To: Design
From: Engineering manager
Subject: Kick-off, robotic lawn mower

Our garden-machine dealers want a battery robotic lawn mower that they can install and service for house owners. It works alone inside a buried boundary wire, mulches, and returns to our existing charging station. We plan 3,000 a year.

**Targets**
- Size: at most 700 mm long, 520 mm wide and 340 mm high, to pass between beds and under low shrubs.
- Mass: at most 13.5 kg, so that one person can carry it.
- Cut: at least 250 mm wide, height adjustable by hand from 30 to 55 mm.
- Travel: at least 25 m/min, and slopes of 40 percent in either direction.
- Running time: 3 hours per charge at an average draw of 65 W.
- Life: 4,000 running hours. It stays outdoors all season: IP24.
- Safety to IEC 60335-2-107. It must notice bumps and lifting, and the blade must stand still within 2 s of a lift or a press on the stop button. People will hit that button in a hurry, not neatly in the middle.

**Station interface (fixed)**
- It charges 25.9 V lithium packs with 29.4 V at 5 A.
- Its tongue is 120 mm wide and 12 mm thick, with its underside 120 mm above the ground. Two spring contacts face down from it, 62 mm apart.

**Cost**
Aim for 450 euros ex works including the battery, with tooling written off over five years. Tooling will weigh heavily at this volume.

**Shop and suppliers**
We have assembly, test, a small machine shop and a paint line. Regional suppliers offer sheet metal, welding, castings, forgings, extrusions, plastic and rubber moulding, springs, gears, turned parts, plating and circuit boards.

**Design reasoning**

**What the lawn asks for**

At the 13.5 kg limit the mower weighs 132 N. A 40 percent slope pulls it back with 132 × 0.371 = 49 N. On wheels of 140 mm radius that is 3.4 N m each, or 6.9 N m if one wheel does all the work. For knocks I take three times the weight, 400 N, on a wheel or skid, and the whole weight on any smaller support. A bump at 0.5 m/s carries ½ × 13.5 × 0.5² = 1.7 J.

**Wheels at mid-length**

Drive wheels at the tail with castors ahead would fit into 700 mm, but the nose would then swing 560 mm from the axle. With the wheels at mid-length and the blade on the axle line, a 601 mm body turns on the spot within a radius of about 315 mm and mows equally well in both directions. Four driven wheels would grip better. Two more gearmotors of 0.88 kg would lift my 12.2 kg estimate to 14.0 kg, over the limit, and strain the cost aim. So there are two.

The gearmotors lie above the blade. The blade's room reaches 92 mm above the ground and its roof is 4 mm thick. Adding the motor's 21 mm radius puts the axle at 117 mm or higher. I choose 140 mm, so the wheels are 280 mm across and the arches reach 301 mm.

**Keeping a two-wheeled body level**

Swivelling castors would have to swing round at every reversal. Instead, two barrel rollers, 68 mm across, flank the right wheel on arms that swing 10 degrees. One spring of about 76 N pulls the arms together. Its levers are 16.5 mm at the front arm and 40.6 mm at the rear one, against 108 mm to the rollers, which gives 12 N and 29 N. The rear roller gets more because the battery lies behind the axle.

On level ground the rollers take up to 41 N of the roughly 60 N on the right side, which can leave the right wheel only about 19 N. A second pair would unload the left wheel too, so the left has none. On a sharp bank, nylon domes at nose and tail, 25 mm above the ground, land before the arms reach their stops. They also hold the boundary-wire coils.

**Wheel drive**

Brushes would be doubtful over 4,000 hours, so all three motors are brushless. Each wheel has a bought 42 mm gearmotor with 150:1 reduction, rated at 6 N m with a 15 N m peak. At 34 rpm the mower covers 30 m/min. One wheel climbing alone needs 6.9 N m, which is above the rating but within the peak.

The wheel's middle stands 28.5 mm outside a 6803 bearing in a turned aluminium flange, which also holds the shaft seal. The shaft ends in a 10 mm hexagon with an M6 thread inside. Taken as a 10 mm tube with a 6 mm bore, it sees 16 × 15,000 × 10 / (π × (10⁴ − 6⁴)) = 88 MPa at peak torque. A stainless insert spreads that torque into the plastic wheel, and one bolt releases the wheel.

**Blade and stopping time**

Small pivoting blades store little energy but need frequent changing. I choose one hardened stainless star, 290 mm across and 1.5 mm thick, with both edges of each arm ground. Its inertia is about 0.0015 kg m², so at 3,000 rpm it holds ½ × 0.0015 × 314² = 74 J. Braking at the motor's peak of 0.35 N m takes 0.0015 × 314 / 0.35 = 1.35 s. When the stop relay drops, it lays a resistor across the motor supply, so the blade is braked even if the processor is dead.

A 65 W motor drives the blade directly. At either end a comb of 23 posts reaches down to 22 mm above the ground, 3 mm below the lowest cut. The posts stand 7.7 mm apart at their tips.

**Cutting height without a tall middle**

A screw above the motor would need room to about 199 mm, through a lid that is 190 mm high. So the motor's die-cast cup slides in a bored guide, moved by an M8 screw 72 mm to one side and turned from below with a 13 mm socket. The straight bore is 36 mm long, so the cup jams only if friction exceeds 36 / (2 × 72) = 0.25. Greased aluminium on nylon should stay below that. Two rods keep the cup from turning. The cut runs from 25 to 65 mm.

**One floating shell as bump and lift sensor**

Separate bump switches round the edge would all need sealing. Instead, the whole shell floats on four rubber buffers. It shifts 5 mm before its ribs meet the chassis, and rises 6 mm before the chassis follows. Magnets in the shell pass Hall sensors inside the dry tub. The 77 × 64 mm stop button floats on four springs, so a press on any edge still trips its switch. That switch opens the relay's coil circuit and trips a latch that brakes the wheels.

**Dry room, battery and cables**

The chassis is a tub. Its lid squeezes a 4.2 mm foam cord to 2.8 mm, and a membrane vent lets it breathe. With 2.5 Ah cells the pack would hold 25.9 V × 7.5 Ah = 194 Wh, which at 65 W lasts 2.99 h, and only if drained completely. So its 21 cells are dearer ones of 3.35 Ah and the same size, which give 25.9 V × 10 Ah = 259 Wh. It lies low behind the blade motor under a strap. Every motor has one lead with a keyed plug, and the blade motor's lead has a loop for 40 mm of travel. The keypad and charging leads part at two M12 sockets in the lid, so the shell comes off without opening the tub.

**Making 3,000 a year**

The large and ribbed pieces are injection moulded, with draft and even walls:
- Chassis and lid are glass-filled polypropylene, for stiffness.
- The shell is painted ABS, and the bumpers are plain polypropylene.
- Wheel dishes, rollers, arms, domes and the cup guide are glass-filled nylon. The teeth are TPU.

Tooling cost decides that one mould serves both bumpers, both domes, both arms, both wheel dishes and all four tooth rings. The arm therefore carries a spring ear for either end. The motor cup is die cast in aluminium and turned outside, because it must carry heat. Flanges, pins, hub and inserts are turned. The blade, bridge, strap and charging contacts are laser cut, which needs no press tools. Motors, pack, bearings, seals, buffers and connectors are bought.

**Assembly and service**

Domes go on first, then the guide with the blade motor and its height screw, the wheel drives, the main board and the battery. The lid closes the tub. Arms, spring and wheels follow, then the shell with its keypad and bumpers, screwed on from below. Rollers and blade go on last. A dealer changes the blade with four screws and a wheel with one bolt.

**Check against the brief**

The model still lacks two things that the mower needs before release: the relay that shorts the blade motor's windings, and the means to sense a level lift.

- Size: met, at 601 mm long over the bumpers, 469 mm wide over the wheel bolts and 301 mm high.
- Mass: estimated at 12.2 kg without cables; to be weighed.
- Cut: met, at 290 mm wide and 25 to 65 mm high. The full range takes 40 / 1.25 = 32 turns. The comb stays at 22 mm, so long grass has to pass it before a high cut; if it stays flattened, the comb must rise with the blade. Mulching is to be tested.
- Speed: met, at 30 m/min.
- Slope: to be tested. The torque suffices with both wheels gripping, and for one alone only briefly, above its 6 N m rating. The lightly loaded right wheel depends on its teeth. Climbing nose first, I expect them to be needed above about 22 percent. The spring keeps the body level only up to 3.2 N m of drive, and 40 percent takes 6.9 N m, so the lower end sinks toward its dome. If it then slips or cuts unevenly, roller loads and weight distribution have to be reworked together, as a stronger spring alone would unload the right wheel further.
- Running time: met by calculation for a new pack, which with a fifth held back gives 25.9 × 10 × 0.8 / 65 = 3.2 h, but 6 percent of wear uses up the margin, so the cells' fading has to be worked out; to be tested. The blade at its rated 0.2 N m takes 63 W at the shaft alone, so heavy grass shortens the run.
- Life, IP24, IEC 60335-2-107 and guidance by the boundary wire: to be tested. The 4,000 hours take 1,250 charges of 3.2 h, more than such cells usually last, so pack changes must be planned. Strength under the 400 N knocks is still to be calculated.
- Blade stop: missed with the processor dead, otherwise 1.35 s by calculation, while the driver holds the braking current; to be tested. With the processor dead, the current through the 3.9 ohm resistor fades with the speed. The motor gives 0.35 / 5 = 0.07 N m per ampere, so the speed takes 0.0015 × 3.9 / 0.07² = 1.2 s to fall to 37 percent, and after 2 s the blade still turns at about a fifth of its speed. Before release a relay that drops out without battery or processor must short the blade motor's windings, to stop it within 2 s. The windings' resistance, the surge that motor and contacts must bear, and a way to keep the driver from feeding the short have to be worked out.
- Bump and lift: missed in a level lift by the wheels or chassis, otherwise to be tested. Lifting there shows only as tilt, so in a level lift the blade runs on. Before release the mower must also sense that it has left the ground, and stop the blade within 2 s. The wheels are fixed and the rollers already stand at the bottom of their swing, so neither drops when the mower is lifted; what should move, and what should sense it, has to be worked out.
- Stop button: an edge press sinks the middle by 1.7 mm and the switch needs 1 mm; met. The wheels have no mechanical brake, and shorted windings only slow a roll, so gear friction must hold the mower on a slope; to be tested, and if it creeps, the gearmotors need brakes.
- Station: the opening is about 133 × 22 mm and the contacts' top lies at 119.8 mm, which suits the tongue's section. Ring terminals stop its tip about 6 mm behind the contacts' front bend, so how far back its springs sit must be asked; docking is to be tested.
- Cost: not costed. Two drive motors and shared moulds serve it. Quotes, with the moulds spread over 15,000 mowers, must be gathered.

design.py (build123d, millimetres) builds the pieces and their assembly, and ends with product, the parts list, where each made piece names the folder of its shop programs. Its other words: bodies: what moves as one, the first standing still; joins: how the copies of a body hold; joints: a tree, each at 0 in the pose drawn; stops: copies that meet at the end of a range; couples: gears, screws, belts and cables; followers: pushed along until they touch; rolls: how it runs on the floor; springs: their two ends; cables: drawn only; order: each copy with the way it comes from, and how far; show: about six seconds of the product at work; along: threaded on before the wire is fixed; yearly: how many are made in a year; spec: the ratings, loads, sizes and flows of such a product; drives: what moves each axis; unit: two parts of one bought reducer or screw. Part 1 of 3:

FILE: design.py
"""The nose points to -y, +x is the mower's left."""
import functools
import math

from build123d import *


# Axes
AXLE_Z = 140  # also the wheels' radius over the teeth
WHEEL_X = 182  # back of the wheel dish
BLADE_Z, BLADE_R, BLADE_T = 45, 145, 1.5
HEIGHT_TRAVEL = 20  # each way: the cut is 25 to 65 high
ROLLER_Y, ROLLER_R = 161, 34
SIDES = (1, -1)
CORNERS = [(sx, sy) for sy in (-1, 1) for sx in SIDES]

# Shell
SHELL_WALL, RIM_Z, BASE_Z = 3.5, 96, 70
TRIM_Z = (91, 88)  # where the outer and the inner skin begin, under the rim
HALF_LENGTH, HALF_WIDTH, END_R = 298, 226.5, 420  # the plan at BASE_Z, and the radius of nose and tail
END_LEAN, SIDE_LEAN = 0.05, 0.03
DECK = [(-240, 213, 6), (-120, 240, 36), (0, 256, 88), (120, 267, 50), (240, 250, 22)]  # y, height of the spine, fall toward the sides
SHOULDER_X = 140  # where half of that fall is reached
ARCH = [(250, 149), (220, 153.5), (190, 158.2), (168, 161), (156, 160), (147, 155), (142, 146), (139, 130), (134, 97), (124, 30)]  # x, radius about the axle
ARCH_BLEND, ARCH_DRAFT = 7, 2
FLANK_X, FLANK_LEAN = 226, 0.065  # the plane that ends the arches
BEAD = [(0, -269), (24, -264), (43, -251), (55, -232), (63, -205), (77, -130), (93, -30), (109, 60), (123, 145), (135, 215), (143, 280), (147, 440)]
BEAD_HALF, BEAD_HIGH, BEAD_ROLL_Y, BEAD_ROLL_R, BEAD_FADE_Y = 9, 4.5, 150, 185, 275  # behind BEAD_ROLL_Y, the bead's y is measured round the tail
SLOT_L, SLOT_H, SLOT_Z = 132, 20, 124
RAIN_PINS, RAIN_PIN_Z = [(4, -246), (-4, -246)], 188
RAIN_STUDS, STUD_SEAT_Z, STUD_BOSS_Z = [(55, 238), (-55, 238)], 243, 229
BUMPER_SCREW_ANGLES, BUMPER_SCREW_IN = (63.5, 49.5, 39.5), 4.2  # degrees from the axle, and distance from the skin
SHELL_RIB_X, SHELL_RIB_Z = 100, 101
SHELL_FLOAT, SHELL_LIFT = 5, 6  # a bump shifts it so far, until its ribs meet the deck; lifted, it rises so far before the chassis follows
SHELL_POST_D, SHELL_WEBS, SHELL_INSERT_D, SHELL_INSERT_L = 14.5, (-10, 80), 8, 12.7  # the webs tie each post to the skin
MAGNET_Y, MAGNET_Z, MAGNET_SEAT, MAGNET_L = 180, 198, 4, 8
BUMPER_LOW_Z, BUMPER_PROUD, BUMPER_FLANGE, BUMPER_END = 45, 4, 3, 36.5  # the end, in degrees from the axle

# Keypad, in its own tilted frame
KEYPAD = Location((0, 78, 261.5), (4.2, 0, 0))
PANEL_W, PANEL_L, PANEL_R, PANEL_T = 116, 150, 15, 3
POCKET_DEPTH, POCKET_DRAFT, POCKET_PLAY = 24, 6, 0.3
PANEL_SKIRT_Z, PANEL_SEAL_W, PANEL_SEAL_H, PANEL_SEAL_GAP = -7.5, 3, 4, 2.1
PANEL_SCREWS = [(49 * sx, 32 * sy) for sx, sy in CORNERS]
LEAD_HOLES, LEAD_HOLE_D = [(26, -57), (-26, -57)], 14  # the leads' plugs pass end on
KEYS, KEY_D = [(x, 58.5) for x in (-39, -13, 13, 39)], 19
LAMP, MAT_T = (0, -66), 1.5
STOP_W, STOP_L, STOP_R, STOP_Y, STOP_TOP, STOP_TRAVEL = 77, 64, 10, 7, 8, 2
STOP_SKIRT_Z, STOP_WELL_Z, STOP_FLOOR_Z, STOP_COLLAR_Z, STOP_PLAY, STOP_STEM, STOP_RIB_AT = -1.5, -6, -8.5, -2, 1, (26, 20), 9
DRAIN, DRAIN_Z, DRAIN_HOLE_D = (0, -20), -30, 6.4  # the spout of the button's well, which ends under the shell, and its hole in the board
KEY_BOARD_Z, KEY_BOARD_SCREWS = -16, [(26, 44), (-26, 44), (38, -32), (-38, -32)]
KEY_PLUGS = {"keypad": (21, -37), "rain pins": (-18, -37), "rain studs": (-28, -37)}
BOARD_T, KEY_SWITCH_H = 1.6, 5

# Chassis
LEDGE_WALL, LEDGE_DRAIN_X = 3, 159
WALL, FLOOR_Z, PARTING_Z, LEDGE_Z, DRAFT = 4, 80, 82, 108, 0.6
DECK_Y, DECK_R, DECK_X, RECESS_Y = 251, 490, 206, 160
TUB_X, TUB_Y, TUB_CHAMFER, TUB_TOP, TUB_WALL = 152, 235, 291, 172, 4.2
RING_R, RING_X, RING_Z = 177, 150, 73
POCKET_R, POCKET_X, POCKET_HUB_R, CROSS_W, POCKET_Z = 150, 138, 58, 22, 92
COMB_R, COMB_POSTS, COMB_PITCH = 171, 23, 5.27
COMB_Z = BLADE_Z - HEIGHT_TRAVEL - 3  # the guard reaches 3 below the lowest cut
FINS, FIN_Z = {0: 197, 3: 197, -3: 197, 6: 186, -6: 186, 10: 140}, 38  # the post that a fin stands behind, counted toward the left, and the y that it reaches
SPLASH_Z, FRAME_X, FRAME_W, FRAME_T = 140, 141, 10, 0.4  # the walls that end the wheel recesses, and the strips under the left ones
LID_WELL, LID_WELL_R = (138, 184), 13
LID_WELL_Z = 160
MOUNT, MOUNT_WELL_R = (181, 186), 14.5
MOUNT_Z, MOUNT_T, MOUNT_GUIDE, BUFFER_H = 145, 3, 7, 20
SLEEVE_HEX, SLEEVE_PLAY, SLEEVE_L = 10, 0.4, MOUNT_GUIDE + SHELL_LIFT
LID_EAR, LID_EAR_Z, LID_EAR_H = (161, 95), 166, 13
LID_LEG, LID_LEG_Z = (75, 230), 118  # legs that stand on bosses in the ledge, and whose screws hold the lid's ends down on the seal
SHELF_X, SHELF_Y, SHELF_LOW_Z, SHELF_Z = 64, 275, 98, 112
SHELF_BACK_Y, SHELF_DRAIN_W = DECK_Y - 7, 4
CONTACT_X, CONTACT_Y, CONTACT_Z, CONTACT_W, CONTACT_T, CONTACT_PITCH = 31, 257, 119, 54, 0.8, 38  # behind the nose slot
CONTACT_BACK, CONTACT_FRONT, CONTACT_LIP, CONTACT_BEND, TAG_T = 8, 10, 6, 35, 0.75
DOME_Y, DOME_R, DOME_COLLAR_R, DOME_FLAT_R = 224, 24, 25.5, 4.5
DOME_LOW_Z, DOME_SOLE, DOME_SCREW_X = 25, 6, 13.3  # on a bank a dome lands just before the roller arm meets its stop
COIL_Z, COIL_HOLE_D = DOME_LOW_Z + DOME_SOLE, 9  # the hole passes the coil's plug
SEAL_TOP_Z, SEAL_H, LID_FLANGE_Z, LID_Z, LID_T = 174.8, 4.2, 177.8, 190, 3
LID_SOCKETS, SOCKET_THREAD, SOCKET_FACE, SOCKET_TAIL = {"keypad": (95, 60), "charge": (40, -128)}, 16, 4, 15  # M12 sockets to IEC 61076-2-101
SOCKET_CORD, SOCKET_GROOVE, ELBOW_IN, ELBOW_Z, ELBOW_L = 1.2, 0.9, 8.5, 26, 29  # their O-rings and angled plugs
LID_CAP_D, LID_CAP_H = 20, 4  # room over the lead screw
VENT, GLAND_SEAT, GLAND_RING_T = (-60, 140), 1, 1.3
FORK_X, FORK_Y, FORK_H = -104, 60, 12  # forks on floor and lid hold the leads from the tail
HALL_Y, HALL_Z, HALL_SCREW_X, HALL_CHIP_X, HALL_SIZE = MAGNET_Y - 8, 178, 13, 5, (34, 20)  # beside the magnet, where a bump changes the field most
BATTERY, BATTERY_Y, BATTERY_Z = (134, 60, 70), 101, 97
STRAP_W, STRAP_T, STRAP_X, STRAP_END, STRAP_SCREW_X, STRAP_Z, STRAP_TOP = 24, 2, 69, 93, 85, 112, 169
MAIN_BOARD, MAIN_Y, MAIN_Z = [(-81, -48), (81, -48), (95, -34), (95, 48), (-125, 48), (-125, -4)], -148, 116
MAIN_SCREWS = [(-118, 41), (-11, 41), (35, 41), (88, 41), (-109, -11), (-76, -39), (0, -41), (76, -39), (-48, 42)]
MAIN_PLUGS = {"right": (-34, 38), "blade": (12, 38), "left": (58, 38), "battery": (-113, 22), "charge": (-112, 2), "front coil": (-58, -42), "rear coil": (-47, -42),
              "front hall": (-33, -42), "rear hall": (-18, -42), "keypad": (52, -42)}

# Wheel drive
FLANGE_X, FLANGE_D, FLANGE_T, FLANGE_NOSE_D, FLANGE_L, FLANGE_PCD = 165, 72, 5, 46, 17, 62
FLANGE_GROOVE_D, FLANGE_GROOVE = 47, 1.55  # the flange squeezes its O-ring in this recess of the chassis, so the gearbox's face lies dry
GEAR_D, GEAR_L, GEAR_PCD, GEAR_RATIO, WHEEL_MOTOR_L = 42, 58, 35, 150, 46
SHAFT_D, SHAFT_HEX, SHAFT_PLAY, SHAFT_L, SHAFT_COLLAR_D = 15, 10, 0.06, 62, 19.5
BEARING_BORE, BEARING_D, BEARING_W, BEARING_AT = 17, 26, 5, 2  # 6803
LIP_SEAL_D, LIP_SEAL_W, FLANGE_LIP, FLANGE_MOUTH_D = 24, 7, 1.5, 18

# Wheel, along its own z from the back of the dish
DISH_R, POSTS, POST_R, POST_H, TEETH = 121, 14, 111, 32, 42
RING_IN_R, RING_OUT_R, RING_T, RING_SOCKET, RING_SEAT = 102, 123, 8, 1.5, 4.5
INSERT_AT, INSERT_HEX, INSERT_HEX_L, INSERT_D, INSERT_L = 26, 20, 16, 15, 20
INSERT_PRESS, INSERT_MOUTH_D, INSERT_EDGE = 0.06, 11.8, 1.2  # its press in the dish, and the lead-ins of its two hexagons

# Rollers
ARM_X, ARM_W, ARM_WAIST, ARM_DEPTH, ARM_WEB, ARM_ANGLE = 168, 30, 20, 15, 3, 34
ARM_HEAD_Z, ARM_HEAD_T, ARM_CRANK_AT, ARM_NECK_D, ARM_NECK_Z, ARM_COLLAR_T = -34, 10, 14, 18, -13, 2  # the cranked end that carries the roller
ARM_SQUARE_Z = ARM_HEAD_Z + 3.8
ARM_L, ARM_HUB_L, ARM_PIVOT_D, ARM_PLAY, ARM_STOP_R, ARM_SWING = 130, 16, 12, 0.3, 36, 10  # the swing lifts the roller by 20
ARM_EARS, ARM_EAR_R, ARM_EYE_R = [(ARM_L - 3, 21), (ARM_L - 30, -32)], 4.5, 1.75  # where the spring hooks into the front arm and into the rear one
ARM_GUSSET = 11  # behind the long ear
ARM_SPRING_WIRE, ARM_SPRING_D, ARM_WASHER_T = 2, 14, 1.25
ROLLER_HUB_AT, ROLLER_HUB_L, ROLLER_FROM, ROLLER_W, ROLLER_BORE, ROLLER_PEG_R = 1.3, 48, 13, 42, 12, 22
PIN_D, PIN_SEAT_D, PIN_SEAT_L, PIN_HEX, PIN_HEAD_T, PIN_TAPPED = 9.96, 8, 16.5, 14, 4, 11

# Blade unit
BLADE_ANGLE, BLADE_TIP_W, BLADE_NOTCH_R, BLADE_PCD, BLADE_PILOT_D = 18, 19, 42, 30, 10
BEVEL_ANGLE, BEVEL_FROM, BEVEL_LAND = 25, 14, 0.2
HUB_D, HUB_T, HUB_NECK_D, HUB_H, HUB_SEAT, HUB_WEB, HUB_SLOT_Z, HUB_SLOT_W, SPINDLE_D = 42, 6, 20, 21, 7, 3, 16.5, 3.1, 8
HUB_LEAD_IN = 0.8  # of its bore and its slot
CUP_Z, CUP_R, CUP_H, CUP_FLOOR, CUP_FLOOR_T, CUP_EAR = BLADE_Z + 6, 35, 102, 21.5, 3.5, 12
CUP_PLAY, CUP_TURNED, CUP_MOUTH, CUP_STOCK, CUP_DRAFT, CUP_ROOM_R = 0.1, 89.5, (0.7, 2), 0.3, 0.65, 31  # it is turned so far up from its skirt
SPINDLE_MOTOR_D, SPINDLE_MOTOR_L, SPINDLE_PCD = 57, 66, 38
MOTOR_RING, MOTOR_CORD, MOTOR_GROOVE = 48, 1.5, 1.15  # the O-ring under the motor
LEAD_R, LEAD_ANGLE, LEAD_PITCH = 72, -45, 1.25
GUIDE_Z, GUIDE_T, GUIDE_LOW_Z, GUIDE_MOUTH, GUIDE_EDGE = 121, 3, 81.6, 2, 1  # its bore is half as long as the lead screw stands off
ROD_D, ROD_PLAY, ROD_Y, ROD_L, ROD_TAPPED, BRIDGE = 8, 0.5, 20, CUP_EAR + 2 * HEIGHT_TRAVEL, 9, (20, 56, 3)  # the rods only keep the cup from turning
LEAD_L, LOCK_NUT_T, THRUST_T = 100, 4, 1.6  # two thin nuts, jammed together, hang the lead screw on the bridge

# Plugs: width, depth and height of the header, height with its plug
PLUG_SIZES = {"motor": (18.6, 9, 9.9, 17.6), "battery": (13.8, 11.6, 12.8, 23.9), "charge": (9.8, 8.5, 9.4, 16.5), 2: (5.9, 4.5, 6, 8), 4: (9.9, 4.5, 6, 8), 10: (21.9, 4.5, 6, 8)}
SPRING_WIRE, SPRING_D, SPRING_L = 0.8, 12.6, STOP_TOP - 2.5 - STOP_WELL_Z
SWITCH_OFFSET, SWITCH_H, SWITCH_FREE, SWITCH_TRAVEL, SWITCH_GAP = 1.5, 6.5, 9.2, 2.1, 0.2  # it trips at 0.8
OVER = Location((0, 0, 0), (180, 0, 0))
EAR = Location((0, 0, 0), (0, 0, LEAD_ANGLE))
LOW = (Align.CENTER, Align.CENTER, Align.MIN)


def tan(degrees):
    return math.tan(math.radians(degrees))


def polar(r, degrees):
    return r * math.cos(math.radians(degrees)), r * math.sin(math.radians(degrees))


def at_corners(x, y):
    return [(sx * x, sy * y) for sx, sy in CORNERS]


def peg(at, d, tip, root, draft=0.6):
    """A boss or core pin along z: d across at its tip, wider toward its root."""
    h = abs(root - tip)
    plane = Plane((at[0], at[1], tip), z_dir=(0, 0, root - tip))
    return Solid.make_cone(d / 2, d / 2 + h * tan(draft), h, plane) if draft else Solid.make_cylinder(d / 2, h, plane)


def rib(a, b, t, tip, root, draft=0.6):
    """A rib from a to b in plan, t thick at its tip."""
    a, b = Vector(a[0], a[1], 0), Vector(b[0], b[1], 0)
    along = (b - a).normalized()
    across = Vector(-along.Y, along.X, 0)
    outline = lambda z, more: Wire.make_polygon([p + along * (way * more) + across * (side * (t / 2 + more)) + Vector(0, 0, z) for p, way, side in ((a, -1, -1), (b, 1, -1), (b, 1, 1), (a, -1, 1))])
    return Solid.make_loft([outline(tip, 0), outline(root, abs(root - tip) * tan(draft))], ruled=True)


def forks(gap, root, tip):
    """Two pairs of prongs that grip a lead along y."""
    return [rib((FORK_X + sx * (gap / 2 + 1), sy * FORK_Y - 4), (FORK_X + sx * (gap / 2 + 1), sy * FORK_Y + 4), 2, tip, root) for sx, sy in CORNERS]


def stack(outline, levels):
    """A drafted body through one outline, inset by so much at each height: levels are (z, inset)."""
    return Solid.make_loft([outline(inset).outer_wire().moved(Location((0, 0, z))) for z, inset in levels], ruled=True)


def turned(*corners):
    """A body of revolution about z from its (r, z) corners."""
    with BuildPart() as body:
        with BuildSketch(Plane.XZ):
            with BuildLine():
                Polyline(*corners, close=True)
            make_face()
        revolve(axis=Axis.Z)
    return body.part


def rounded(w, l, r, at=(0, 0)):
    """The outline of a rounded rectangle, for stack."""
    def outline(inset):
        with BuildSketch() as sketch:
            with Locations(at):
                RectangleRounded(w - 2 * inset, l - 2 * inset, r - inset)
        return sketch.face()
    return outline


# ---------------------------------------------------------------- shell and bumpers
@functools.cache
def deck_row(y):
    """Height of the spine and fall toward the sides, on a fair curve through the rows of DECK."""
    weights = [math.prod((y - other[0]) / (row[0] - other[0]) for other in DECK if other is not row) for row in DECK]
    return [sum(w * row[k] for w, row in zip(weights, DECK)) for k in (1, 2)]


def fullness(x, y, z):
    """Under 1 inside the hull and 1 on its skin: a full superellipse in plan that rolls over into the deck."""
    (spine, fall), shoulder, h = deck_row(y), (x / SHOULDER_X) ** 4, z - BASE_Z
    deck = spine - fall * shoulder / (1 + shoulder)
    return (y / (HALF_LENGTH - x * x / (2 * END_R) - END_LEAN * h)) ** 8 + (x / (HALF_WIDTH - SIDE_LEAN * h)) ** 8 + (h / (deck - BASE_Z)) ** 4


def on_skin(start, way):
    """Where a ray from inside meets the skin, and the normal there."""
    s, step = 0, 16
    while step > 1e-4:
        if fullness(*(a + b * (s + step) for a, b in zip(start, way))) < 1:
            s += step
        else:
            step /= 2
    x, y, z = (a + b * s for a, b in zip(start, way))
    normal = Vector([fullness(x + a, y + b, z + c) - fullness(x - a, y - b, z - c) for a, b, c in ((0.1, 0, 0), (0, 0.1, 0), (0, 0, 0.1))])
    return Vector(x, y, z), normal.normalized()


def inside_rim(degrees, depth):
    """The point that lies so deep inside the rim in that direction, and the way out from it."""
    p, n = on_skin((0, 0, RIM_Z), (*polar(1, degrees), 0))
    out = Vector(n.X, n.Y).normalized()
    return Vector(p.X, p.Y) - out * depth, out


BUMPER_SCREWS = [inside_rim(-90 + sx * (90 - a), BUMPER_SCREW_IN)[0] for sx in SIDES for a in BUMPER_SCREW_ANGLES]  # at the nose


def hull(depth, ribs=36, spots=44):
    """The hull, depth under the skin, lofted through a fan of sections from nose to tail."""
    sections = []
    for i in range(ribs + 1):
        a, points = math.pi * i / ribs, []
        for k in range(spots + 1):
            b = math.pi * k / spots
            p, n = on_skin((0, -80 * math.cos(a), BASE_Z), (math.cos(b), -math.cos(a) * math.sin(b), 0.8 * math.sin(a) * math.sin(b)))
            p -= n * depth
            points.append(Vector(p.X, p.Y, BASE_Z) if k in (0, spots) or i in (0, ribs) else p)
        sections.append(Wire([Edge.make_spline(points, parameters=list(range(spots + 1))), Edge.make_line(points[-1], points[0])]))
    return Solid.make_loft(sections)


def wheel_arch(depth):
    """The left arch: its section turned about the axle, with a straight leg at each end."""
    crown = Edge.make_spline([(x, r, 0) for x, r in ARCH])
    points = [crown @ (k / 40) + Vector(-(crown % (k / 40)).Y, (crown % (k / 40)).X) * depth for k in range(41)]
    with BuildPart() as arch:
        with BuildSketch(Plane.XY.offset(AXLE_Z).rotated((ARCH_DRAFT, 0, 0))):
            with BuildLine():
                Spline(points)
                Polyline(points[-1], (points[0].X, points[-1].Y), points[0])
            make_face()
        revolve(axis=Axis((0, 0, AXLE_Z), (1, 0, 0)), revolution_arc=180 - 2 * ARCH_DRAFT)
        for end in [f for f in arch.faces().filter_by(GeomType.PLANE) if f.normal_at().Z < -0.9]:
            extrude(end, amount=62)
        with Locations((195, 0, AXLE_Z - 10)):  # fills its middle
            Box(90, 90, 110)
    return arch.part


def bead(depth, steps=100):
    """The bead round the spine: oval sections along its path, which rolls over the tail and fades out down it."""
    path = Edge.make_spline([(-x, y, 0) for x, y in BEAD[:0:-1]] + [(x, y, 0) for x, y in BEAD])
    sections = []
    for k in range(steps + 1):
        centre, along = path @ (k / steps), path % (k / steps)
        roll, fade = -math.degrees(max(0, centre.Y - BEAD_ROLL_Y) / BEAD_ROLL_R), max(0, centre.Y - BEAD_FADE_Y)
        up, across = (way.rotate(Axis.X, roll) for way in (Vector(0, 0, 1), Vector(along.Y, -along.X, 0)))
        p, n = on_skin((centre.X, min(centre.Y, BEAD_ROLL_Y), BASE_Z), tuple(up))
        across = (across - up * (across.dot(n) / n.dot(up))).normalized()
        sink = 2 + 0.85 * depth + fade ** 2 / (fade + 20) / 12
        oval = [p + across * ((BEAD_HALF - 0.7 * depth) * math.sin(a)) - up * (((BEAD_HIGH + 2) * math.cos(a) + sink) / n.dot(up)) for a in (math.tau * j / 12 for j in range(2, 11))]
        sections.append(Wire([Edge.make_spline(oval, parameters=list(range(9))), Edge.make_line(oval[-1], oval[0])]))
    return Solid.make_loft(sections)


def above(z):
    return Solid.make_box(700, 700, 400, Plane((-350, -350, z)))


def skin(depth):
    """Hull, arches and bead as one body, depth under the outside."""
    arch = wheel_arch(depth)
    body = ((hull(depth) & above(BASE_Z + 5)) + [arch, arch.mirror(Plane.YZ)]) & above(TRIM_Z[bool(depth)])
    body = body.solid()
    deck = body.faces().filter_by(GeomType.BSPLINE).sort_by(SortBy.AREA)[-1]
    body = body.fillet(ARCH_BLEND + depth, [e for e in deck.edges() if (e @ 0.5).Z > RIM_Z + 10])
    return body + bead(depth)


def flanks():
    """All above the rim and between the planes that end the arches."""
    top = FLANK_X - 240 * FLANK_LEAN
    with BuildPart() as room:
        with BuildSketch(Plane.XZ):
            Polygon((-FLANK_X, RIM_Z), (FLANK_X, RIM_Z), (top, RIM_Z + 240), (-top, RIM_Z + 240), align=None)
        extrude(amount=350, both=True)
    return room.part


def in_pocket(inset, top, bottom):
    """A body between two levels of the keypad, so far inside the wall of its pocket."""
    return stack(rounded(PANEL_W, PANEL_L, PANEL_R), [(z, inset - POCKET_PLAY - z * tan(POCKET_DRAFT)) for z in (top, bottom)])


def keypad_pocket(wall):
    """The keypad's pocket, or with a wall its outside."""
    return in_pocket(-wall, 8, -POCKET_DEPTH - wall).moved(KEYPAD)


def shell_slots():
    """The slots in nose and tail."""
    with BuildPart() as slots:
        for sy in SIDES:
            with BuildSketch(Plane((0, sy * 305, SLOT_Z), x_dir=(1, 0, 0), z_dir=(0, -sy, 0))):
                SlotOverall(SLOT_L + 3, SLOT_H + 3)
            extrude(amount=36, taper=4)
    return slots.solids()


def pocket_floor(spots):
    """These points of the keypad, in the middle of the pocket's floor."""
    return [(KEYPAD * Location((x, y, -POCKET_DEPTH - 1.5))).position for x, y in spots]


def shell_holes():
    """What the upper half of the mould forms right through the wall."""
    holes = [peg((p.X, p.Y), d, p.Z - 4, p.Z + 4, 1) for d, where in ((4.2, PANEL_SCREWS), (DRAIN_HOLE_D, [DRAIN])) for p in pocket_floor(where)]
    holes += [peg(at, 2.95, RAIN_PIN_Z + 2, RAIN_PIN_Z + 20, 0) for at in RAIN_PINS]
    return holes + [peg(at, 4.3, STUD_BOSS_Z - 1, STUD_SEAT_Z + 2) for at in RAIN_STUDS]


@functools.cache
def shell_outside():
    with BuildPart() as outside:
        add(skin(0) & flanks())
        add([peg(at, 8.4, STUD_SEAT_Z, STUD_BOSS_Z, 1).rotate(Axis((*at, 0), (0, 0, 1)), -90) for at in RAIN_STUDS])
        add(keypad_pocket(0), mode=Mode.SUBTRACT)
        with Locations(Location((0, -55, 298.3), (-86, 0, 0))):  # finger scoop ahead of the keypad
            Cylinder(48, 60, align=LOW, mode=Mode.SUBTRACT)
    return outside.part


@functools.cache
def shell_room():
    """The room under the shell, less all that hangs in it."""
    top, buffer_top, bumper_bosses = 280, MOUNT_Z + BUFFER_H, [tuple(at * end) for end in SIDES for at in BUMPER_SCREWS]
    stop_y = DECK_Y - DECK_R + math.sqrt(DECK_R ** 2 - SHELL_RIB_X ** 2) + SHELL_FLOAT
    with BuildPart() as hanging:
        add(keypad_pocket(3))
        add([peg(at, 5.2, RIM_Z - 1, 185, 0.55) for at in bumper_bosses])
        for sx, sy in CORNERS:
            add(rib((sx * SHELL_RIB_X, sy * stop_y), (sx * SHELL_RIB_X, sy * 295), 1.6, SHELL_RIB_Z, 250, 0.55))  # bump stops, fore and aft
            add(rib((sx * (DECK_X + SHELL_FLOAT), sy * (MOUNT[1] + 8)), (sx * HALF_WIDTH, sy * (MOUNT[1] + 8)), 1.6, SHELL_RIB_Z, 190, 0.55))  # and sideways
            at = (sx * MOUNT[0], sy * MOUNT[1])
            add(peg(at, SHELL_POST_D, buffer_top, 250, 0.55))  # post for a rubber buffer
            add([rib(at, (at[0] + sx * x, at[1] + sy * y), 1.6, buffer_top + 3, 250, 0.55) for x, y in (polar(60, a) for a in SHELL_WEBS)])
            add([peg(at, SHELL_INSERT_D, buffer_top + SHELL_INSERT_L + 1.5, buffer_top - 1, 0), peg(at, 6.5, 251, buffer_top + SHELL_INSERT_L, 0.55)], mode=Mode.SUBTRACT)
        for sy in SIDES:  # magnet posts
            at = (0, sy * MAGNET_Y)
            add(peg(at, 13, MAGNET_Z, top, 0.55))
            add([peg(at, 10.06, MAGNET_Z + MAGNET_SEAT, MAGNET_Z - 1), peg(at, 7.2, top + 1, MAGNET_Z + 3, 0.55)], mode=Mode.SUBTRACT)
        add(stack(rounded(16, 8, 3, (0, RAIN_PINS[0][1])), [(RAIN_PIN_Z + 3, 0), (215, -0.3)]))
        add([peg(at, 10, STUD_BOSS_Z, top) for at in RAIN_STUDS])
    with BuildPart() as room:
        add(skin(SHELL_WALL) & flanks())
        add(hanging.part, mode=Mode.SUBTRACT)
        add([peg(at, 1.8, RIM_Z + 25, RIM_Z, 0.55) for at in bumper_bosses])
    return room.part


def make_shell():
    """Outer and inner skin, closed along the rim and the arches by flat lands."""
    outer, inner, lands = list(shell_outside().faces()), list(shell_room().faces()), []
    for plane in (Plane(f) for f in flanks().faces()):
        on_it = lambda faces: [f for f in faces if f.geom_type == GeomType.PLANE and all(abs(plane.to_local_coords(Vector(v)).Z) < 0.01 for v in f.vertices())]
        lands += [land for f in on_it(outer) for land in f.cut(*on_it(inner)).faces()]
        outer, inner = (ShapeList(faces) - ShapeList(on_it(faces)) for faces in (outer, inner))
    with BuildPart() as shell:
        add(Solid(Shell(outer + inner + lands)))
        add([*shell_slots(), *shell_holes()], mode=Mode.SUBTRACT)
        add([peg((p.X, p.Y), LEAD_HOLE_D, p.Z - 4, p.Z + 4, 0) for p in pocket_floor(LEAD_HOLES)], mode=Mode.SUBTRACT)
    return shell.part


def rim_band(z, inner, outer, end):
    """A band along the rim of the nose, between two distances from the skin."""
    rim = [inside_rim(-end - k * (180 - 2 * end) / 48, 0) for k in range(49)]
    a, b = ([p + out * off + Vector(0, 0, z) for p, out in rim] for off in (inner, outer))
    return Wire([Edge.make_spline(a, parameters=list(range(49))), Edge.make_line(a[-1], b[-1]), Edge.make_spline(b[::-1], parameters=list(range(49))), Edge.make_line(b[0], a[0])])


def make_bumper():
    under = RIM_Z - BUMPER_FLANGE
    band = lambda *levels: Solid.make_loft([rim_band(*level) for level in levels], ruled=True)
    with BuildPart() as bumper:
        add(band((BUMPER_LOW_Z, 1.2, BUMPER_PROUD - 1.4, BUMPER_END + 0.6), (BUMPER_LOW_Z + 1.5, 0.55, BUMPER_PROUD - 0.6, BUMPER_END + 0.4), (under, 0, BUMPER_PROUD, BUMPER_END),
                 (RIM_Z - 1, 0, BUMPER_PROUD - 0.9, BUMPER_END + 0.02), (RIM_Z, 0, 0.8, BUMPER_END + 0.03)))  # apron
        with BuildSketch(Plane.XY.offset(under)):  # flange and lugs
            add(Face(rim_band(0, -7, 0.4, BUMPER_END + 0.2)))
            with Locations(*BUMPER_SCREWS):
                Circle(4)
                Circle(1.7, mode=Mode.SUBTRACT)
        extrude(amount=BUMPER_FLANGE)
        add(band((RIM_Z, -6.5, -4, BUMPER_SCREW_ANGLES[0] + 2), (RIM_Z + 4, -6.2, -4.6, BUMPER_SCREW_ANGLES[0] + 2.2)))  # lip that locates it in the shell
    return bumper.part


# ---------------------------------------------------------------- keypad
WELL = rounded(STOP_W + 2 * STOP_PLAY, STOP_L + 2 * STOP_PLAY, STOP_R + STOP_PLAY, (0, STOP_Y))
STEMS = at_corners(*STOP_STEM)
STEM_HOLES = [(x, y + STOP_Y) for x, y in STEMS]


def stop_well():
    return stack(WELL, [(1, -0.1), (STOP_WELL_Z, 0.1)])


def panel_notch():
    """It runs on from the shell's finger scoop."""
    with BuildPart() as notch:
        with BuildSketch():
            Polygon((-13, -PANEL_L / 2 - 1), (13, -PANEL_L / 2 - 1), (7, -PANEL_L / 2 + 17), (-7, -PANEL_L / 2 + 17), align=None)
        extrude(amount=-0.8)
    return notch.part


def make_keypad_panel():
    with BuildPart() as panel:
        add(stack(rounded(PANEL_W, PANEL_L, PANEL_R), [(0, 0), (-PANEL_T, PANEL_T * tan(POCKET_DRAFT))]))
        add(in_pocket(PANEL_SEAL_GAP, 1 - PANEL_T, PANEL_SKIRT_Z))  # skirt that carries the seal
        add(stack(rounded(PANEL_W, PANEL_L, PANEL_R), [(-PANEL_T, 4.2), (PANEL_SKIRT_Z - 1, 4)]), mode=Mode.SUBTRACT)
        add([rib((x, y), (x * 1.11, y), 4, PANEL_SKIRT_Z + 0.5, -PANEL_T) for x, y in PANEL_SCREWS] + [rib(LAMP, (0, LAMP[1] - 5.6), 7, PANEL_SKIRT_Z + 0.5, -PANEL_T)])
        add(stack(WELL, [(-PANEL_T, -2.2), (STOP_FLOOR_Z, -2)]))
        add([peg(at, 7, -POCKET_DEPTH, -PANEL_T) for at in PANEL_SCREWS])
        add([peg(at, 5.6, KEY_BOARD_Z, -PANEL_T) for at in KEY_BOARD_SCREWS])
        add([peg(LAMP, 9, -8, -PANEL_T), peg(DRAIN, 5.4, DRAIN_Z, STOP_FLOOR_Z + 1)])
        add([stop_well(), panel_notch()], mode=Mode.SUBTRACT)
        add([peg(at, 10.4, STOP_COLLAR_Z, STOP_WELL_Z, 1) for at in STEM_HOLES])  # collars that seat the springs and keep rain out
        add(peg((0, STOP_Y), 8.4, STOP_COLLAR_Z, STOP_WELL_Z, 1))  # keeps rain off the switch, and ends the stroke
        add([peg(at, 6.8, STOP_FLOOR_Z, STOP_COLLAR_Z + 1, 6) for at in STEM_HOLES], mode=Mode.SUBTRACT)  # flared, so that a tilted stem can't wedge
        add([peg((0, STOP_Y), 5.2, STOP_FLOOR_Z - 1, STOP_COLLAR_Z + 1), peg(DRAIN, 3, DRAIN_Z - 1, 0)], mode=Mode.SUBTRACT)
        add([peg(at, KEY_D + 0.5, -PANEL_T - 0.1, 1, 1) for at in KEYS], mode=Mode.SUBTRACT)
        add(peg(LAMP, 6.1, 1, -9), mode=Mode.SUBTRACT)
        add([peg(at, 2.4, -PANEL_T - 1, -POCKET_DEPTH - 1) for at in PANEL_SCREWS], mode=Mode.SUBTRACT)
        add([peg(at, 2.1, -PANEL_T - 1, KEY_BOARD_Z - 1) for at in KEY_BOARD_SCREWS], mode=Mode.SUBTRACT)
    return panel.part


def make_panel_seal():
    """Drawn free: skirt and pocket squeeze it by 30%."""
    squeeze, low = (PANEL_SEAL_W - PANEL_SEAL_GAP) / 2, -PANEL_T - PANEL_SEAL_H
    with BuildPart() as seal:
        add(in_pocket(-squeeze, -PANEL_T, low))
        add(in_pocket(PANEL_SEAL_GAP + squeeze, 0, low - 1), mode=Mode.SUBTRACT)
    return seal.part


def make_stop_button():
    """It floats on four springs. Pressed at an edge it rocks on the washers of the far stems, and its middle sinks 1.7 before the skirt lands; the switch needs 1."""
    outline = rounded(STOP_W, STOP_L, STOP_R)
    with BuildPart() as button:
        add(stack(outline, [(STOP_SKIRT_Z, 0), (STOP_TOP, 0.6)]))
        fillet(button.edges().group_by(Axis.Z)[-1], 3)
        add(stack(outline, [(STOP_SKIRT_Z - 1, 2.2), (STOP_TOP - 2.5, 2.9)]), mode=Mode.SUBTRACT)
        add([peg(at, 5.9, STOP_FLOOR_Z, STOP_TOP - 2) for at in STEMS])
        add(peg((0, 0), 3.4, KEY_BOARD_Z + SWITCH_FREE + SWITCH_GAP, STOP_TOP - 2))  # works the stop switch
        x, y, foot = STOP_W / 2 - 1.8, STOP_L / 2 - 1.8, STOP_COLLAR_Z + STOP_TRAVEL
        add([rib(a, b, 1.4, foot + 0.5, STOP_TOP - 2) for at in (STOP_RIB_AT, -STOP_RIB_AT) for a, b in (((-x, at), (x, at)), ((at, -y), (at, y)))])
        add([rib(polar(STOP_RIB_AT, a), polar(-STOP_RIB_AT, a), 1.4, foot, STOP_TOP - 2) for a in (0, 90)])  # this cross lands on the middle collar
        add([peg(at, 2.1, STOP_TOP - 3, STOP_FLOOR_Z - 1) for at in STEMS], mode=Mode.SUBTRACT)
    return button.part


def make_stop_spring():
    return make_ring(SPRING_D - 2 * SPRING_WIRE, SPRING_D, SPRING_L)


def make_key_mat():
    y, under = KEYS[0][1], -PANEL_T - MAT_T
    with BuildPart() as mat:
        with BuildSketch(Plane.XY.offset(under)):
            with Locations((0, y)):
                SlotOverall(102, 22.6)
        extrude(amount=MAT_T)
        add([peg(at, KEY_D - 0.4, 0.8, -PANEL_T, 3) for at in KEYS])
        fillet(mat.edges().group_by(Axis.Z)[-1], 0.8)
        add([peg(at, 15, -1.7, under - 1, 3) for at in KEYS], mode=Mode.SUBTRACT)
        add([peg(at, 3.8, KEY_BOARD_Z + KEY_SWITCH_H + 0.5, -1.5, 1) for at in KEYS])  # stems over the key switches
        add([peg((x, y + dy), 3.4, KEY_BOARD_Z - 0.6, under, 1) for x in (-26, 0, 26) for dy in (-7, 7)])  # legs that the board squeezes, to press the web on the panel
    return mat.part


KEY_BOARD = [(-7, -71), (7, -71), (7, -45), (44, -45), (44, 50), (47, 53), (47, 68), (-47, 68), (-47, 53), (-44, 50), (-44, -45), (-7, -45)]


def bare_board(outline, screws, hole):
    with BuildPart() as board:
        with BuildSketch():
            Polygon(*outline, align=None)
            with Locations(*screws):
                Circle(hole / 2, mode=Mode.SUBTRACT)
        extrude(amount=BOARD_T)
    return board.part


def make_keypad_board():
    with BuildPart() as board:
        add(bare_board(KEY_BOARD, KEY_BOARD_SCREWS, 3.2))
        add(peg(DRAIN, DRAIN_HOLE_D, -1, BOARD_T + 1, 0), mode=Mode.SUBTRACT)
    return board.part


# ---------------------------------------------------------------- chassis and lid
def deck_outline(inset):
    with BuildSketch() as deck:
        Rectangle(2 * (DECK_X - inset), 2 * DECK_R)
        for sy in SIDES:
            with Locations((0, sy * (DECK_Y - DECK_R))):
                Circle(DECK_R - inset, mode=Mode.INTERSECT)
        fillet(deck.vertices(), 14 - inset)
        with Locations(*[(sx * (TUB_X - inset + 50), 0) for sx in SIDES]):
            Rectangle(100, 2 * (RECESS_Y + inset), mode=Mode.SUBTRACT)
    return deck.face()


def tub_outline(inset):
    x, y, slant = TUB_X - inset, TUB_Y - inset, TUB_CHAMFER - inset * math.sqrt(2)
    half = [(x, x - slant), (x, slant - x), (slant - y, y), (y - slant, y)]
    with BuildSketch() as tub:
        Polygon(*half, *[(-a, -b) for a, b in half], align=None)
        fillet(tub.vertices(), 25 - inset)
    return tub.face()


def ring_outline(inset):
    with BuildSketch() as ring:
        Circle(RING_R - inset)
        Rectangle(2 * (RING_X - inset), 2 * RING_R + 2, mode=Mode.INTERSECT)
    return ring.face()


def pocket_outline(inset):
    """One of the four pockets over the blade."""
    edge = CROSS_W / 2 + inset
    with BuildSketch() as pocket:
        with Locations((edge, edge)):
            Rectangle(POCKET_X - inset - edge, POCKET_R, align=Align.MIN)
        Circle(POCKET_R - inset, mode=Mode.INTERSECT)
        Circle(POCKET_HUB_R + inset, mode=Mode.SUBTRACT)
        fillet(pocket.vertices(), 16 - inset)
    return pocket.face()


def blade_pockets(wall):
    one = stack(pocket_outline, [(RING_Z - 1, -wall), (POCKET_Z + wall, (POCKET_Z + wall - RING_Z + 1) * tan(2.5) - wall)])
    return [one, one.mirror(Plane.YZ), one.mirror(Plane.XZ), one.rotate(Axis.Z, 180)]


def wells(wall):
    """The eight wells in the corners, or with a wall the towers over them."""
    kinds = ((LID_WELL, LID_WELL_R, LID_WELL_Z, WALL), (MOUNT, MOUNT_WELL_R, MOUNT_Z, MOUNT_T))
    guides = [] if wall else [peg(at, SLEEVE_HEX + 8, MOUNT_Z - MOUNT_GUIDE, MOUNT_Z, 1) for at in at_corners(*MOUNT)]  # the buffers' sleeves slide in these
    return [peg(at, 2 * (r + wall - (z - FLOOR_Z) * tan(1)), z if wall else z - roof, FLOOR_Z + (1 if wall else -2), 1) - guides for spot, r, z, roof in kinds for at in at_corners(*spot)]


def sleeve_outline(inset):
    """The hole in which a buffer's sleeve slides. It keeps sleeve and buffer from turning while their screw is tightened"""
    with BuildSketch() as hole:
        RegularPolygon((SLEEVE_HEX + SLEEVE_PLAY) / 2 - inset, 6, major_radius=False)
    return hole.face()


def roller_scoops(wall):
    """The hollows that the lifted rollers rise into, or with a wall the humps over them"""
    r, lifted = ROLLER_R + 2.5 + wall, ARM_PIVOT + Vector(polar(ARM_L, ARM_SWING - ARM_ANGLE))
    scoop = turned((0, ARM_X - wall), (20, ARM_X - wall), (r, ARM_X + 1 - wall), (r, DECK_X + 5), (0, DECK_X + 5))
    return [scoop.moved(on_wall(-1) * Pos(sy * lifted.X, lifted.Y)) for sy in SIDES]


def shelf(wall):
    """The shelf behind the tail's slot, or with a wall the room in it."""
    def outline(inset):
        with BuildSketch() as plan:
            with Locations((0, DECK_Y - DECK_R)):
                Circle(SHELF_Y - DECK_Y + DECK_R - inset)
            with Locations((0, SHELF_BACK_Y + inset)):
                Rectangle(2 * (SHELF_X - inset), 50, align=(Align.CENTER, Align.MIN), mode=Mode.INTERSECT)
            fillet(plan.vertices().group_by(Axis.Y)[-1], 8 - inset)
        return plan.face()
    lean = (SHELF_Z - PARTING_Z) * tan(DRAFT)
    with BuildPart() as body:
        add(stack(outline, [(PARTING_Z + wall / 2, wall), (SHELF_Z + wall, wall - lean if wall else lean)]))
        add(under_shelf(wall), mode=Mode.SUBTRACT)
    return body.part


def under_shelf(lift):
    slope = (SHELF_LOW_Z - PARTING_Z) / (SHELF_Y - DECK_Y - 1)
    with BuildPart() as wedge:
        with BuildSketch(Plane.YZ):
            Polygon((DECK_Y - 4, PARTING_Z + lift - 5 * slope), (DECK_Y + 31, RING_Z), (DECK_Y + 31, PARTING_Z + lift + 30 * slope), align=None)
        extrude(amount=SHELF_X + 4, both=True)
    return wedge.part


def comb():
    """The posts of the guard comb and the fins behind them, at the tail."""
    post = lambda k: polar(COMB_R, 90 - k * COMB_PITCH)
    posts = [post(k - COMB_POSTS // 2) for k in range(COMB_POSTS)]
    parts = [peg((0, 0), 8, COMB_Z, FLOOR_Z + 1, 1.2).moved(Pos(*at) * Rot(0, 0, 90)) for at in posts]
    for k, reach in FINS.items():
        x, y = post(k)
        levels = [(FLOOR_Z + 1, y + 2.6, reach, 3.7), (RING_Z - 6, y + 2.9, reach - 0.3, 3.4), (FIN_Z + 1.5, reach - 15, reach - 1, 2.8), (FIN_Z, reach - 13.8, reach - 2.2, 1.4)]
        parts.append(Solid.make_loft([rounded(t, end - start, t / 2 - 0.3, (x, (start + end) / 2))(0).outer_wire().moved(Pos(0, 0, z)) for z, start, end, t in levels], ruled=True))
    return parts, [peg(at, 4.2, RING_Z + 1, COMB_Z - 1) for at in posts]


def on_wall(sx):
    """A frame on the axle whose z points out through that side wall, and whose y points up."""
    return Plane((0, 0, AXLE_Z), x_dir=(0, sx, 0), z_dir=(sx, 0, 0)).location


FLANGE_SCREWS = [polar(FLANGE_PCD / 2, 45 + 90 * k) for k in range(4)]
ARM_PIVOT = Vector(ROLLER_Y, ROLLER_R - AXLE_Z) + Vector(polar(ARM_L, 180 - ARM_ANGLE))  # on the right wall, from the axle
ARM_STOP = ARM_PIVOT + Vector(polar(ARM_STOP_R, ARM_SWING / 2 - ARM_ANGLE))
ARM_SEATS = [(sy * at.X, at.Y) for sy in SIDES for at in (ARM_PIVOT, ARM_STOP)]
LEAD_AT = polar(LEAD_R, LEAD_ANGLE)
GUIDE_SCREWS = [polar(LEAD_R, LEAD_ANGLE + a) for a in (90, 180, 270)]
CONTACT_SCREWS = [(sx * CONTACT_X + dx * CONTACT_PITCH / 2, CONTACT_Y) for sx in SIDES for dx in (-sx, sx)]
LID_LEGS = at_corners(*LID_LEG)


def wall_fittings(sx):
    """Collar, bosses and ears on one side wall, and the holes in them: a slide forms these."""
    root = TUB_X - 2
    with BuildPart() as fittings:
        add(peg((0, 0), 50, FLANGE_X, root, 1))
        add([peg(at, 8.4, FLANGE_X, root, 1) for at in FLANGE_SCREWS])
        add([rib((x * 0.75, y * 0.75), (x * 0.9, y * 0.9), 4, FLANGE_X - 1, root, 1) for x, y in FLANGE_SCREWS])
        if sx < 0:
            add([peg(at, ARM_PIVOT_D, ARM_X + ARM_PLAY, root, 1) for at in ARM_SEATS])  # pivots and stops of the roller arms
            chamfer(fittings.edges().group_by(Axis.Z)[-1], 0.5)
        for y in (LID_EAR[1], -LID_EAR[1]):
            top = LID_EAR_Z - AXLE_Z
            ear = lambda x, half, low: Wire.make_polygon([(y - half, low, x), (y + half, low, x), (y + half, top, x), (y - half, top, x)])
            add(Solid.make_loft([ear(root, 4.5, top - LID_EAR_H - 1.5), ear(LID_EAR[0] + 4.5, 4.2, top - LID_EAR_H)], ruled=True))
    holes = [peg((0, 0), GEAR_D + 0.3, TUB_X - 8, FLANGE_X + 1, 0.55), peg((0, 0), FLANGE_GROOVE_D, FLANGE_X - FLANGE_GROOVE, FLANGE_X + 1, 1)]
    holes += [peg(at, 3.2, TUB_X, ARM_X + 1) for at in FLANGE_SCREWS + (ARM_SEATS if sx < 0 else [])]
    return fittings.part.moved(on_wall(sx)), [hole.moved(on_wall(sx)) for hole in holes]


def tub_room():
    """The dry room in the chassis, less all that stands in it."""
    low, hump, guide = RING_Z + WALL, POCKET_Z + WALL, GUIDE_Z - GUIDE_T
    cradle = rounded(BATTERY[0] + 1, BATTERY[1] + 1, 6, (0, BATTERY_Y))
    with BuildPart() as standing:
        add(stack(cradle, [(low - 1, -2.4), (LEDGE_Z, -2)]))
        add(stack(cradle, [(low - 2, 0.4), (LEDGE_Z + 1, -0.2)]), mode=Mode.SUBTRACT)
        add(rib((0, BATTERY_Y - BATTERY[1]), (0, BATTERY_Y + BATTERY[1]), CROSS_W + 16, low - 2, LEDGE_Z + 1), mode=Mode.SUBTRACT)  # the cradle is open between the pockets
        add([rib((x, BATTERY_Y - BATTERY[1] / 2 - 1), (x, BATTERY_Y + BATTERY[1] / 2 + 1), 2.4, BATTERY_Z, low - 1) for x in (-45, 45)])
        add([peg((sx * STRAP_SCREW_X, BATTERY_Y), 8.4, STRAP_Z, low - 1) for sx in SIDES])
        add([peg((x, MAIN_Y + y), 5.6, MAIN_Z, low - 1) for x, y in MAIN_SCREWS])
        add([peg(at, 8.4, guide, hump - 1) for at in GUIDE_SCREWS])
        add([peg(LEAD_AT, 15, guide, hump - 1), *forks(2.5, hump - 1, hump + FORK_H)])
        add(turned((30, low - 1), (42.2, low - 1), (42, GUIDE_LOW_Z + 6), (39.7, GUIDE_LOW_Z + 6), (39.6, GUIDE_LOW_Z - 0.1), (CUP_R + 3, GUIDE_LOW_Z - 0.1), (CUP_R + 2.95, low), (30, low)))  # seat of sealing ring and guide
        add([rib(polar(41, a), polar(POCKET_HUB_R, a), 2.4, GUIDE_LOW_Z + 4, low - 1) for a in (45, 135, 225, 315)])
        add([rib((sx * (POCKET_X - 14), y), (sx * (TUB_X - 3), y), 2.2, AXLE_Z + 10, low - 1) for sx in SIDES for y in (-32, 32)])  # buttresses beside the gearmotors
    with BuildPart() as room:
        add(stack(tub_outline, [(FLOOR_Z + WALL, TUB_WALL), (TUB_TOP + 5, TUB_WALL - (TUB_TOP + 5 - FLOOR_Z - WALL) * tan(DRAFT))]))
        add(stack(ring_outline, [(low, WALL + 0.4), (FLOOR_Z + WALL + 0.5, WALL)]))
        add(blade_pockets(WALL), mode=Mode.SUBTRACT)
        add(standing.part, mode=Mode.SUBTRACT)
    return room.part

def make_chassis():
    lean = lambda z: (z - PARTING_Z) * tan(DRAFT)
    both_ends = lambda shapes: [s.rotate(Axis.Z, turn) for s in shapes for turn in (0, 180)]
    posts, post_holes = comb()
    guide = GUIDE_Z - GUIDE_T
    with BuildPart() as chassis:
        add(stack(deck_outline, [(FLOOR_Z, 1.2), (PARTING_Z, 0), (LEDGE_Z, lean(LEDGE_Z))]))
        add(stack(deck_outline, [(FLOOR_Z + WALL, LEDGE_WALL), (LEDGE_Z + 1, LEDGE_WALL - lean(LEDGE_Z))]) - roller_scoops(LEDGE_WALL), mode=Mode.SUBTRACT)
        add([rib((sx * (LEDGE_DRAIN_X + 3), sy * (RECESS_Y + 2.3)), (sx * (DECK_X - 1.5), sy * (RECESS_Y + 2.3)), 2.4, SPLASH_Z, FLOOR_Z + 3) for sx, sy in CORNERS])
        add([rib((FRAME_X, sy * (RECESS_Y + FRAME_W / 2 + 0.8)), (DECK_X - 1.6, sy * (RECESS_Y + FRAME_W / 2 + 0.8)), FRAME_W - 1.6, FLOOR_Z - FRAME_T, FLOOR_Z + 0.1, 5) for sy in SIDES])
        add(stack(tub_outline, [(PARTING_Z, 0), (TUB_TOP, lean(TUB_TOP))]))
        add(stack(ring_outline, [(RING_Z, 0.6), (FLOOR_Z + 0.5, 0)]))
        add(wells(WALL))
        add([peg(at, 8.4, LID_LEG_Z, FLOOR_Z + WALL - 1) for at in LID_LEGS])
        add([rib(at, end, 2.2, LID_LEG_Z - 1, FLOOR_Z + WALL - 1) for at, end in zip(LID_LEGS, at_corners(LID_LEG[0] - 8, LID_LEG[1] - 8))])  # these tie the legs' bosses to the tub
        add(both_ends([shelf(0)]))
        add(both_ends([shelf(WALL)]), mode=Mode.SUBTRACT)
        add(both_ends([peg(at, 7, CONTACT_Z, PARTING_Z + 2) - under_shelf(WALL / 2) for at in CONTACT_SCREWS]))
        add(posts + [post.mirror(Plane.XZ) for post in posts])
        add(both_ends([turned((17.5, FLOOR_Z - 6), (19.2, FLOOR_Z - 6), (19.35, FLOOR_Z + 1), (17.3, FLOOR_Z + 1)).moved(Location((0, DOME_Y, 0)))]))  # spigots for the domes
        add([wall_fittings(sx)[0] for sx in SIDES])
        add(tub_room(), mode=Mode.SUBTRACT)
        add([*blade_pockets(0), *wells(0), *both_ends(post_holes)], mode=Mode.SUBTRACT)
        add(roller_scoops(0), mode=Mode.SUBTRACT)
        add([hole for sx in SIDES for hole in wall_fittings(sx)[1]], mode=Mode.SUBTRACT)
        holes = [peg((0, 0), 2 * CUP_R + 1, RING_Z - 1, RING_Z + WALL + 1, 1), peg(LEAD_AT, 8.4, POCKET_Z - 1, guide + 1)]
        holes += [peg(at, 4.4, LID_WELL_Z - MOUNT_GUIDE - 1, LID_WELL_Z + 1, 1) for at in at_corners(*LID_WELL)]
        holes += [stack(sleeve_outline, [(MOUNT_Z - MOUNT_GUIDE - 1, 0), (MOUNT_Z + 1, -(MOUNT_GUIDE + 2) * tan(DRAFT))]).moved(Pos(*at)) for at in at_corners(*MOUNT)]
        holes += both_ends([peg((x, DOME_Y), d, FLOOR_Z - 1, FLOOR_Z + WALL + 1, 1) for x, d in ((0, COIL_HOLE_D), (DOME_SCREW_X, 3.3), (-DOME_SCREW_X, 3.3))])
        holes += both_ends([hole for at in CONTACT_SCREWS for hole in (peg(at, 2.4, CONTACT_Z - 18, CONTACT_Z + 1), peg(at, 3.4, CONTACT_Z - 21, PARTING_Z))])
        holes += [peg(at, d, LID_EAR_Z - LID_EAR_H + 1.5, LID_EAR_Z + 1) for x, d in ((LID_EAR[0], 3.1), (TUB_X + 2.6, 5)) for at in at_corners(x, LID_EAR[1])]
        holes += [peg(at, 2.8, FLOOR_Z + WALL, LID_LEG_Z + 1, 0.55) for at in LID_LEGS]
        holes += [peg(at, 2.95, POCKET_Z + 2, guide + 1) for at in GUIDE_SCREWS]
        holes += [peg((sx * STRAP_SCREW_X, BATTERY_Y), 3.1, POCKET_Z + WALL, STRAP_Z + 1) for sx in SIDES]
        holes += [peg((x, MAIN_Y + y), 2, POCKET_Z + WALL, MAIN_Z + 1) for x, y in MAIN_SCREWS]
        holes += [rib((x, y - 4), (x, y + 4), 4, FLOOR_Z + WALL, LEDGE_Z + 1) for x, y in at_corners(LEDGE_DRAIN_X, RECESS_Y + 1)]  # these drain the ledge behind the wheels
        holes += both_ends([rib((0, SHELF_BACK_Y - 0.5), (0, SHELF_BACK_Y + WALL + 0.5), SHELF_DRAIN_W, FLOOR_Z + WALL, SHELF_Z + 1)])  # and these the shelves, into the ledge
        add(holes, mode=Mode.SUBTRACT)
    return chassis.part


def lid_room(wall=0):
    return stack(tub_outline, [(TUB_TOP - 5, 7 - wall), (LID_FLANGE_Z - 1, 7.3 - wall), (LID_Z - LID_T - 2 + wall, 10 - wall), (LID_Z - LID_T + wall, 13 - wall)])


HALL_SCREWS = at_corners(HALL_SCREW_X, HALL_Y)


def make_lid():
    roof, lip = LID_Z - LID_T, TUB_TOP - 4
    with BuildPart() as lid:
        add(stack(tub_outline, [(lip, -2.5), (SEAL_TOP_Z, -2.7), (LID_FLANGE_Z, -2.65)]))
        add(stack(tub_outline, [(LID_FLANGE_Z, 4.4), (LID_Z - 3.5, 7.4), (LID_Z, 12)]))
        with BuildSketch(Plane.XY.offset(SEAL_TOP_Z)):  # ears
            for sx, sy in CORNERS:
                SlotCenterPoint((sx * (LID_WELL[0] - 11), sy * (LID_WELL[1] - 11)), (sx * LID_WELL[0], sy * LID_WELL[1]), 18)
                SlotCenterPoint((sx * (LID_EAR[0] - 5), sy * LID_EAR[1]), (sx * LID_EAR[0], sy * LID_EAR[1]), 12)
                SlotCenterPoint((sx * (LID_LEG[0] - 4), sy * (LID_LEG[1] - 4)), (sx * LID_LEG[0], sy * LID_LEG[1]), 13)
        extrude(amount=LID_FLANGE_Z - SEAL_TOP_Z)
        add([peg(at, 9, LID_WELL_Z, SEAL_TOP_Z) for at in at_corners(*LID_WELL)])
        add([peg(at, 9, LID_EAR_Z, SEAL_TOP_Z) for at in at_corners(*LID_EAR)])
        add([peg(at, 9.5, LID_LEG_Z, SEAL_TOP_Z) for at in LID_LEGS])
        add(peg(LEAD_AT, LID_CAP_D + 2 * LID_T, LID_Z + LID_CAP_H, roof, 3))
        add([lid_room(), peg(LEAD_AT, LID_CAP_D, roof + LID_CAP_H, roof - 1, 3)], mode=Mode.SUBTRACT)
        with BuildPart(mode=Mode.SUBTRACT):  # groove for the seal
            add(stack(tub_outline, [(lip - 1, 0), (SEAL_TOP_Z - 0.01, 0.3)]))
            add(stack(tub_outline, [(lip - 1, 4.4), (SEAL_TOP_Z, 4.1)]), mode=Mode.SUBTRACT)
        add([rib((-TUB_X + 7, y), (TUB_X - 7, y), 1.6, roof - 6, roof + 0.5) for y in (-95, 95)])
        add([rib((x, -TUB_CHAMFER + 124), (x, TUB_CHAMFER - 124), 1.6, roof - 5, roof + 0.5) for x in (-116, 116)])
        add([peg(at, 6, HALL_Z, roof + 0.5) for at in HALL_SCREWS] + forks(4, roof + 0.5, roof - FORK_H))
        add([peg(at, 2.15, roof, HALL_Z - 1) for at in HALL_SCREWS], mode=Mode.SUBTRACT)
        add([peg(at, 3.15, SEAL_TOP_Z + 0.5, LID_WELL_Z - 1) for at in at_corners(*LID_WELL)], mode=Mode.SUBTRACT)
        add([peg(at, 4.5, LID_FLANGE_Z + 1, LID_EAR_Z - 1) for at in at_corners(*LID_EAR)], mode=Mode.SUBTRACT)
        add([peg(at, 4.8, LID_FLANGE_Z + 1, LID_LEG_Z - 1, 0.55) for at in LID_LEGS], mode=Mode.SUBTRACT)
        add([peg(VENT, d, z, LID_Z + 1, 0) for d, z in ((12.2, roof - 1), (16.4, LID_Z - GLAND_SEAT))], mode=Mode.SUBTRACT)
        add([peg(at, SOCKET_THREAD + 0.2, roof - 1, LID_Z + 1, 0) for at in LID_SOCKETS.values()], mode=Mode.SUBTRACT)
    return lid.part


def make_lid_seal():
    """Drawn free: lid and rim squeeze it by a third."""
    with BuildPart() as seal:
        with BuildSketch(Plane.XY.offset((TUB_TOP + SEAL_TOP_Z - SEAL_H) / 2)):
            add(tub_outline(0.4))
            add(tub_outline(4), mode=Mode.SUBTRACT)
        extrude(amount=SEAL_H)
    return seal.part


def dome_body(wall):
    r = DOME_R - 0.6 - wall
    waist = DOME_LOW_Z + math.sqrt((r + wall) ** 2 - DOME_FLAT_R ** 2)
    sole = waist - math.sqrt(r ** 2 - DOME_FLAT_R ** 2)
    with BuildPart() as body:
        with BuildSketch(Plane.XZ):
            with BuildLine():
                Polyline((DOME_FLAT_R, sole), (0, sole), (0, FLOOR_Z + wall), (r + 0.6, FLOOR_Z + wall), (r, waist))
                RadiusArc((r, waist), (DOME_FLAT_R, sole), r)
            make_face()
        revolve(axis=Axis.Z)
    return body.part


def make_support_dome():
    """A skid of glass-filled nylon with a thick sole, for banks."""
    bosses = [(sx * DOME_SCREW_X, 0) for sx in SIDES]
    with BuildPart() as inside:
        add([peg(at, 5.5, FLOOR_Z, DOME_LOW_Z, 0.55) for at in bosses])
        add(peg((0, 0), 15, COIL_Z + 8, DOME_LOW_Z))
        add([rib(polar(20.4, a), polar(DOME_R, a), 1.6, FLOOR_Z - 4, DOME_LOW_Z) for a in range(30, 390, 60)])  # these carry the O-ring
        add([peg((0, 0), 12.06, COIL_Z, COIL_Z + 9), *(peg(at, 1.9, FLOOR_Z - 20, FLOOR_Z + 1, 0.55) for at in bosses)], mode=Mode.SUBTRACT)
    with BuildPart() as dome:
        add(dome_body(0))
        add(turned((0, FLOOR_Z - 4), (DOME_COLLAR_R - 0.8, FLOOR_Z - 4), (DOME_COLLAR_R - 0.1, FLOOR_Z - 3.2), (DOME_COLLAR_R, FLOOR_Z), (0, FLOOR_Z)))
        add(dome_body(3) - inside.part, mode=Mode.SUBTRACT)
    return dome.part


def make_battery_strap():
    t, foot, top = STRAP_T, STRAP_Z + STRAP_T / 2, STRAP_TOP + STRAP_T / 2
    with BuildPart() as strap:
        with BuildSketch(Plane.XZ):
            with BuildLine():
                FilletPolyline((-STRAP_END, foot), (-STRAP_X - t / 2, foot), (-STRAP_X - t / 2, top), (STRAP_X + t / 2, top), (STRAP_X + t / 2, foot), (STRAP_END, foot), radius=1.5 * t)
            trace(line_width=t)
        extrude(amount=STRAP_W / 2, both=True)
        add([peg((sx * STRAP_SCREW_X, 0), 5, STRAP_Z - 1, STRAP_Z + 3, 0) for sx in SIDES], mode=Mode.SUBTRACT)
    return strap.part


def make_charging_contact():
    """Its origin lies at the terminal stud, between the screws; the lip leads the station's tongue on."""
    t, (ahead, down) = CONTACT_T, polar(CONTACT_LIP, CONTACT_BEND)
    with BuildPart() as contact:
        with BuildSketch(Plane.YZ):
            with BuildLine():
                FilletPolyline((CONTACT_BACK, t / 2), (-CONTACT_FRONT, t / 2), (-CONTACT_FRONT - ahead, t / 2 - down), radius=1.5 * t)
            trace(line_width=t)
        extrude(amount=CONTACT_W / 2, both=True)
        add([peg((k * CONTACT_PITCH / 2, 0), 4.2, -1, 2, 0) for k in (-1, 0, 1)], mode=Mode.SUBTRACT)
    return contact.part
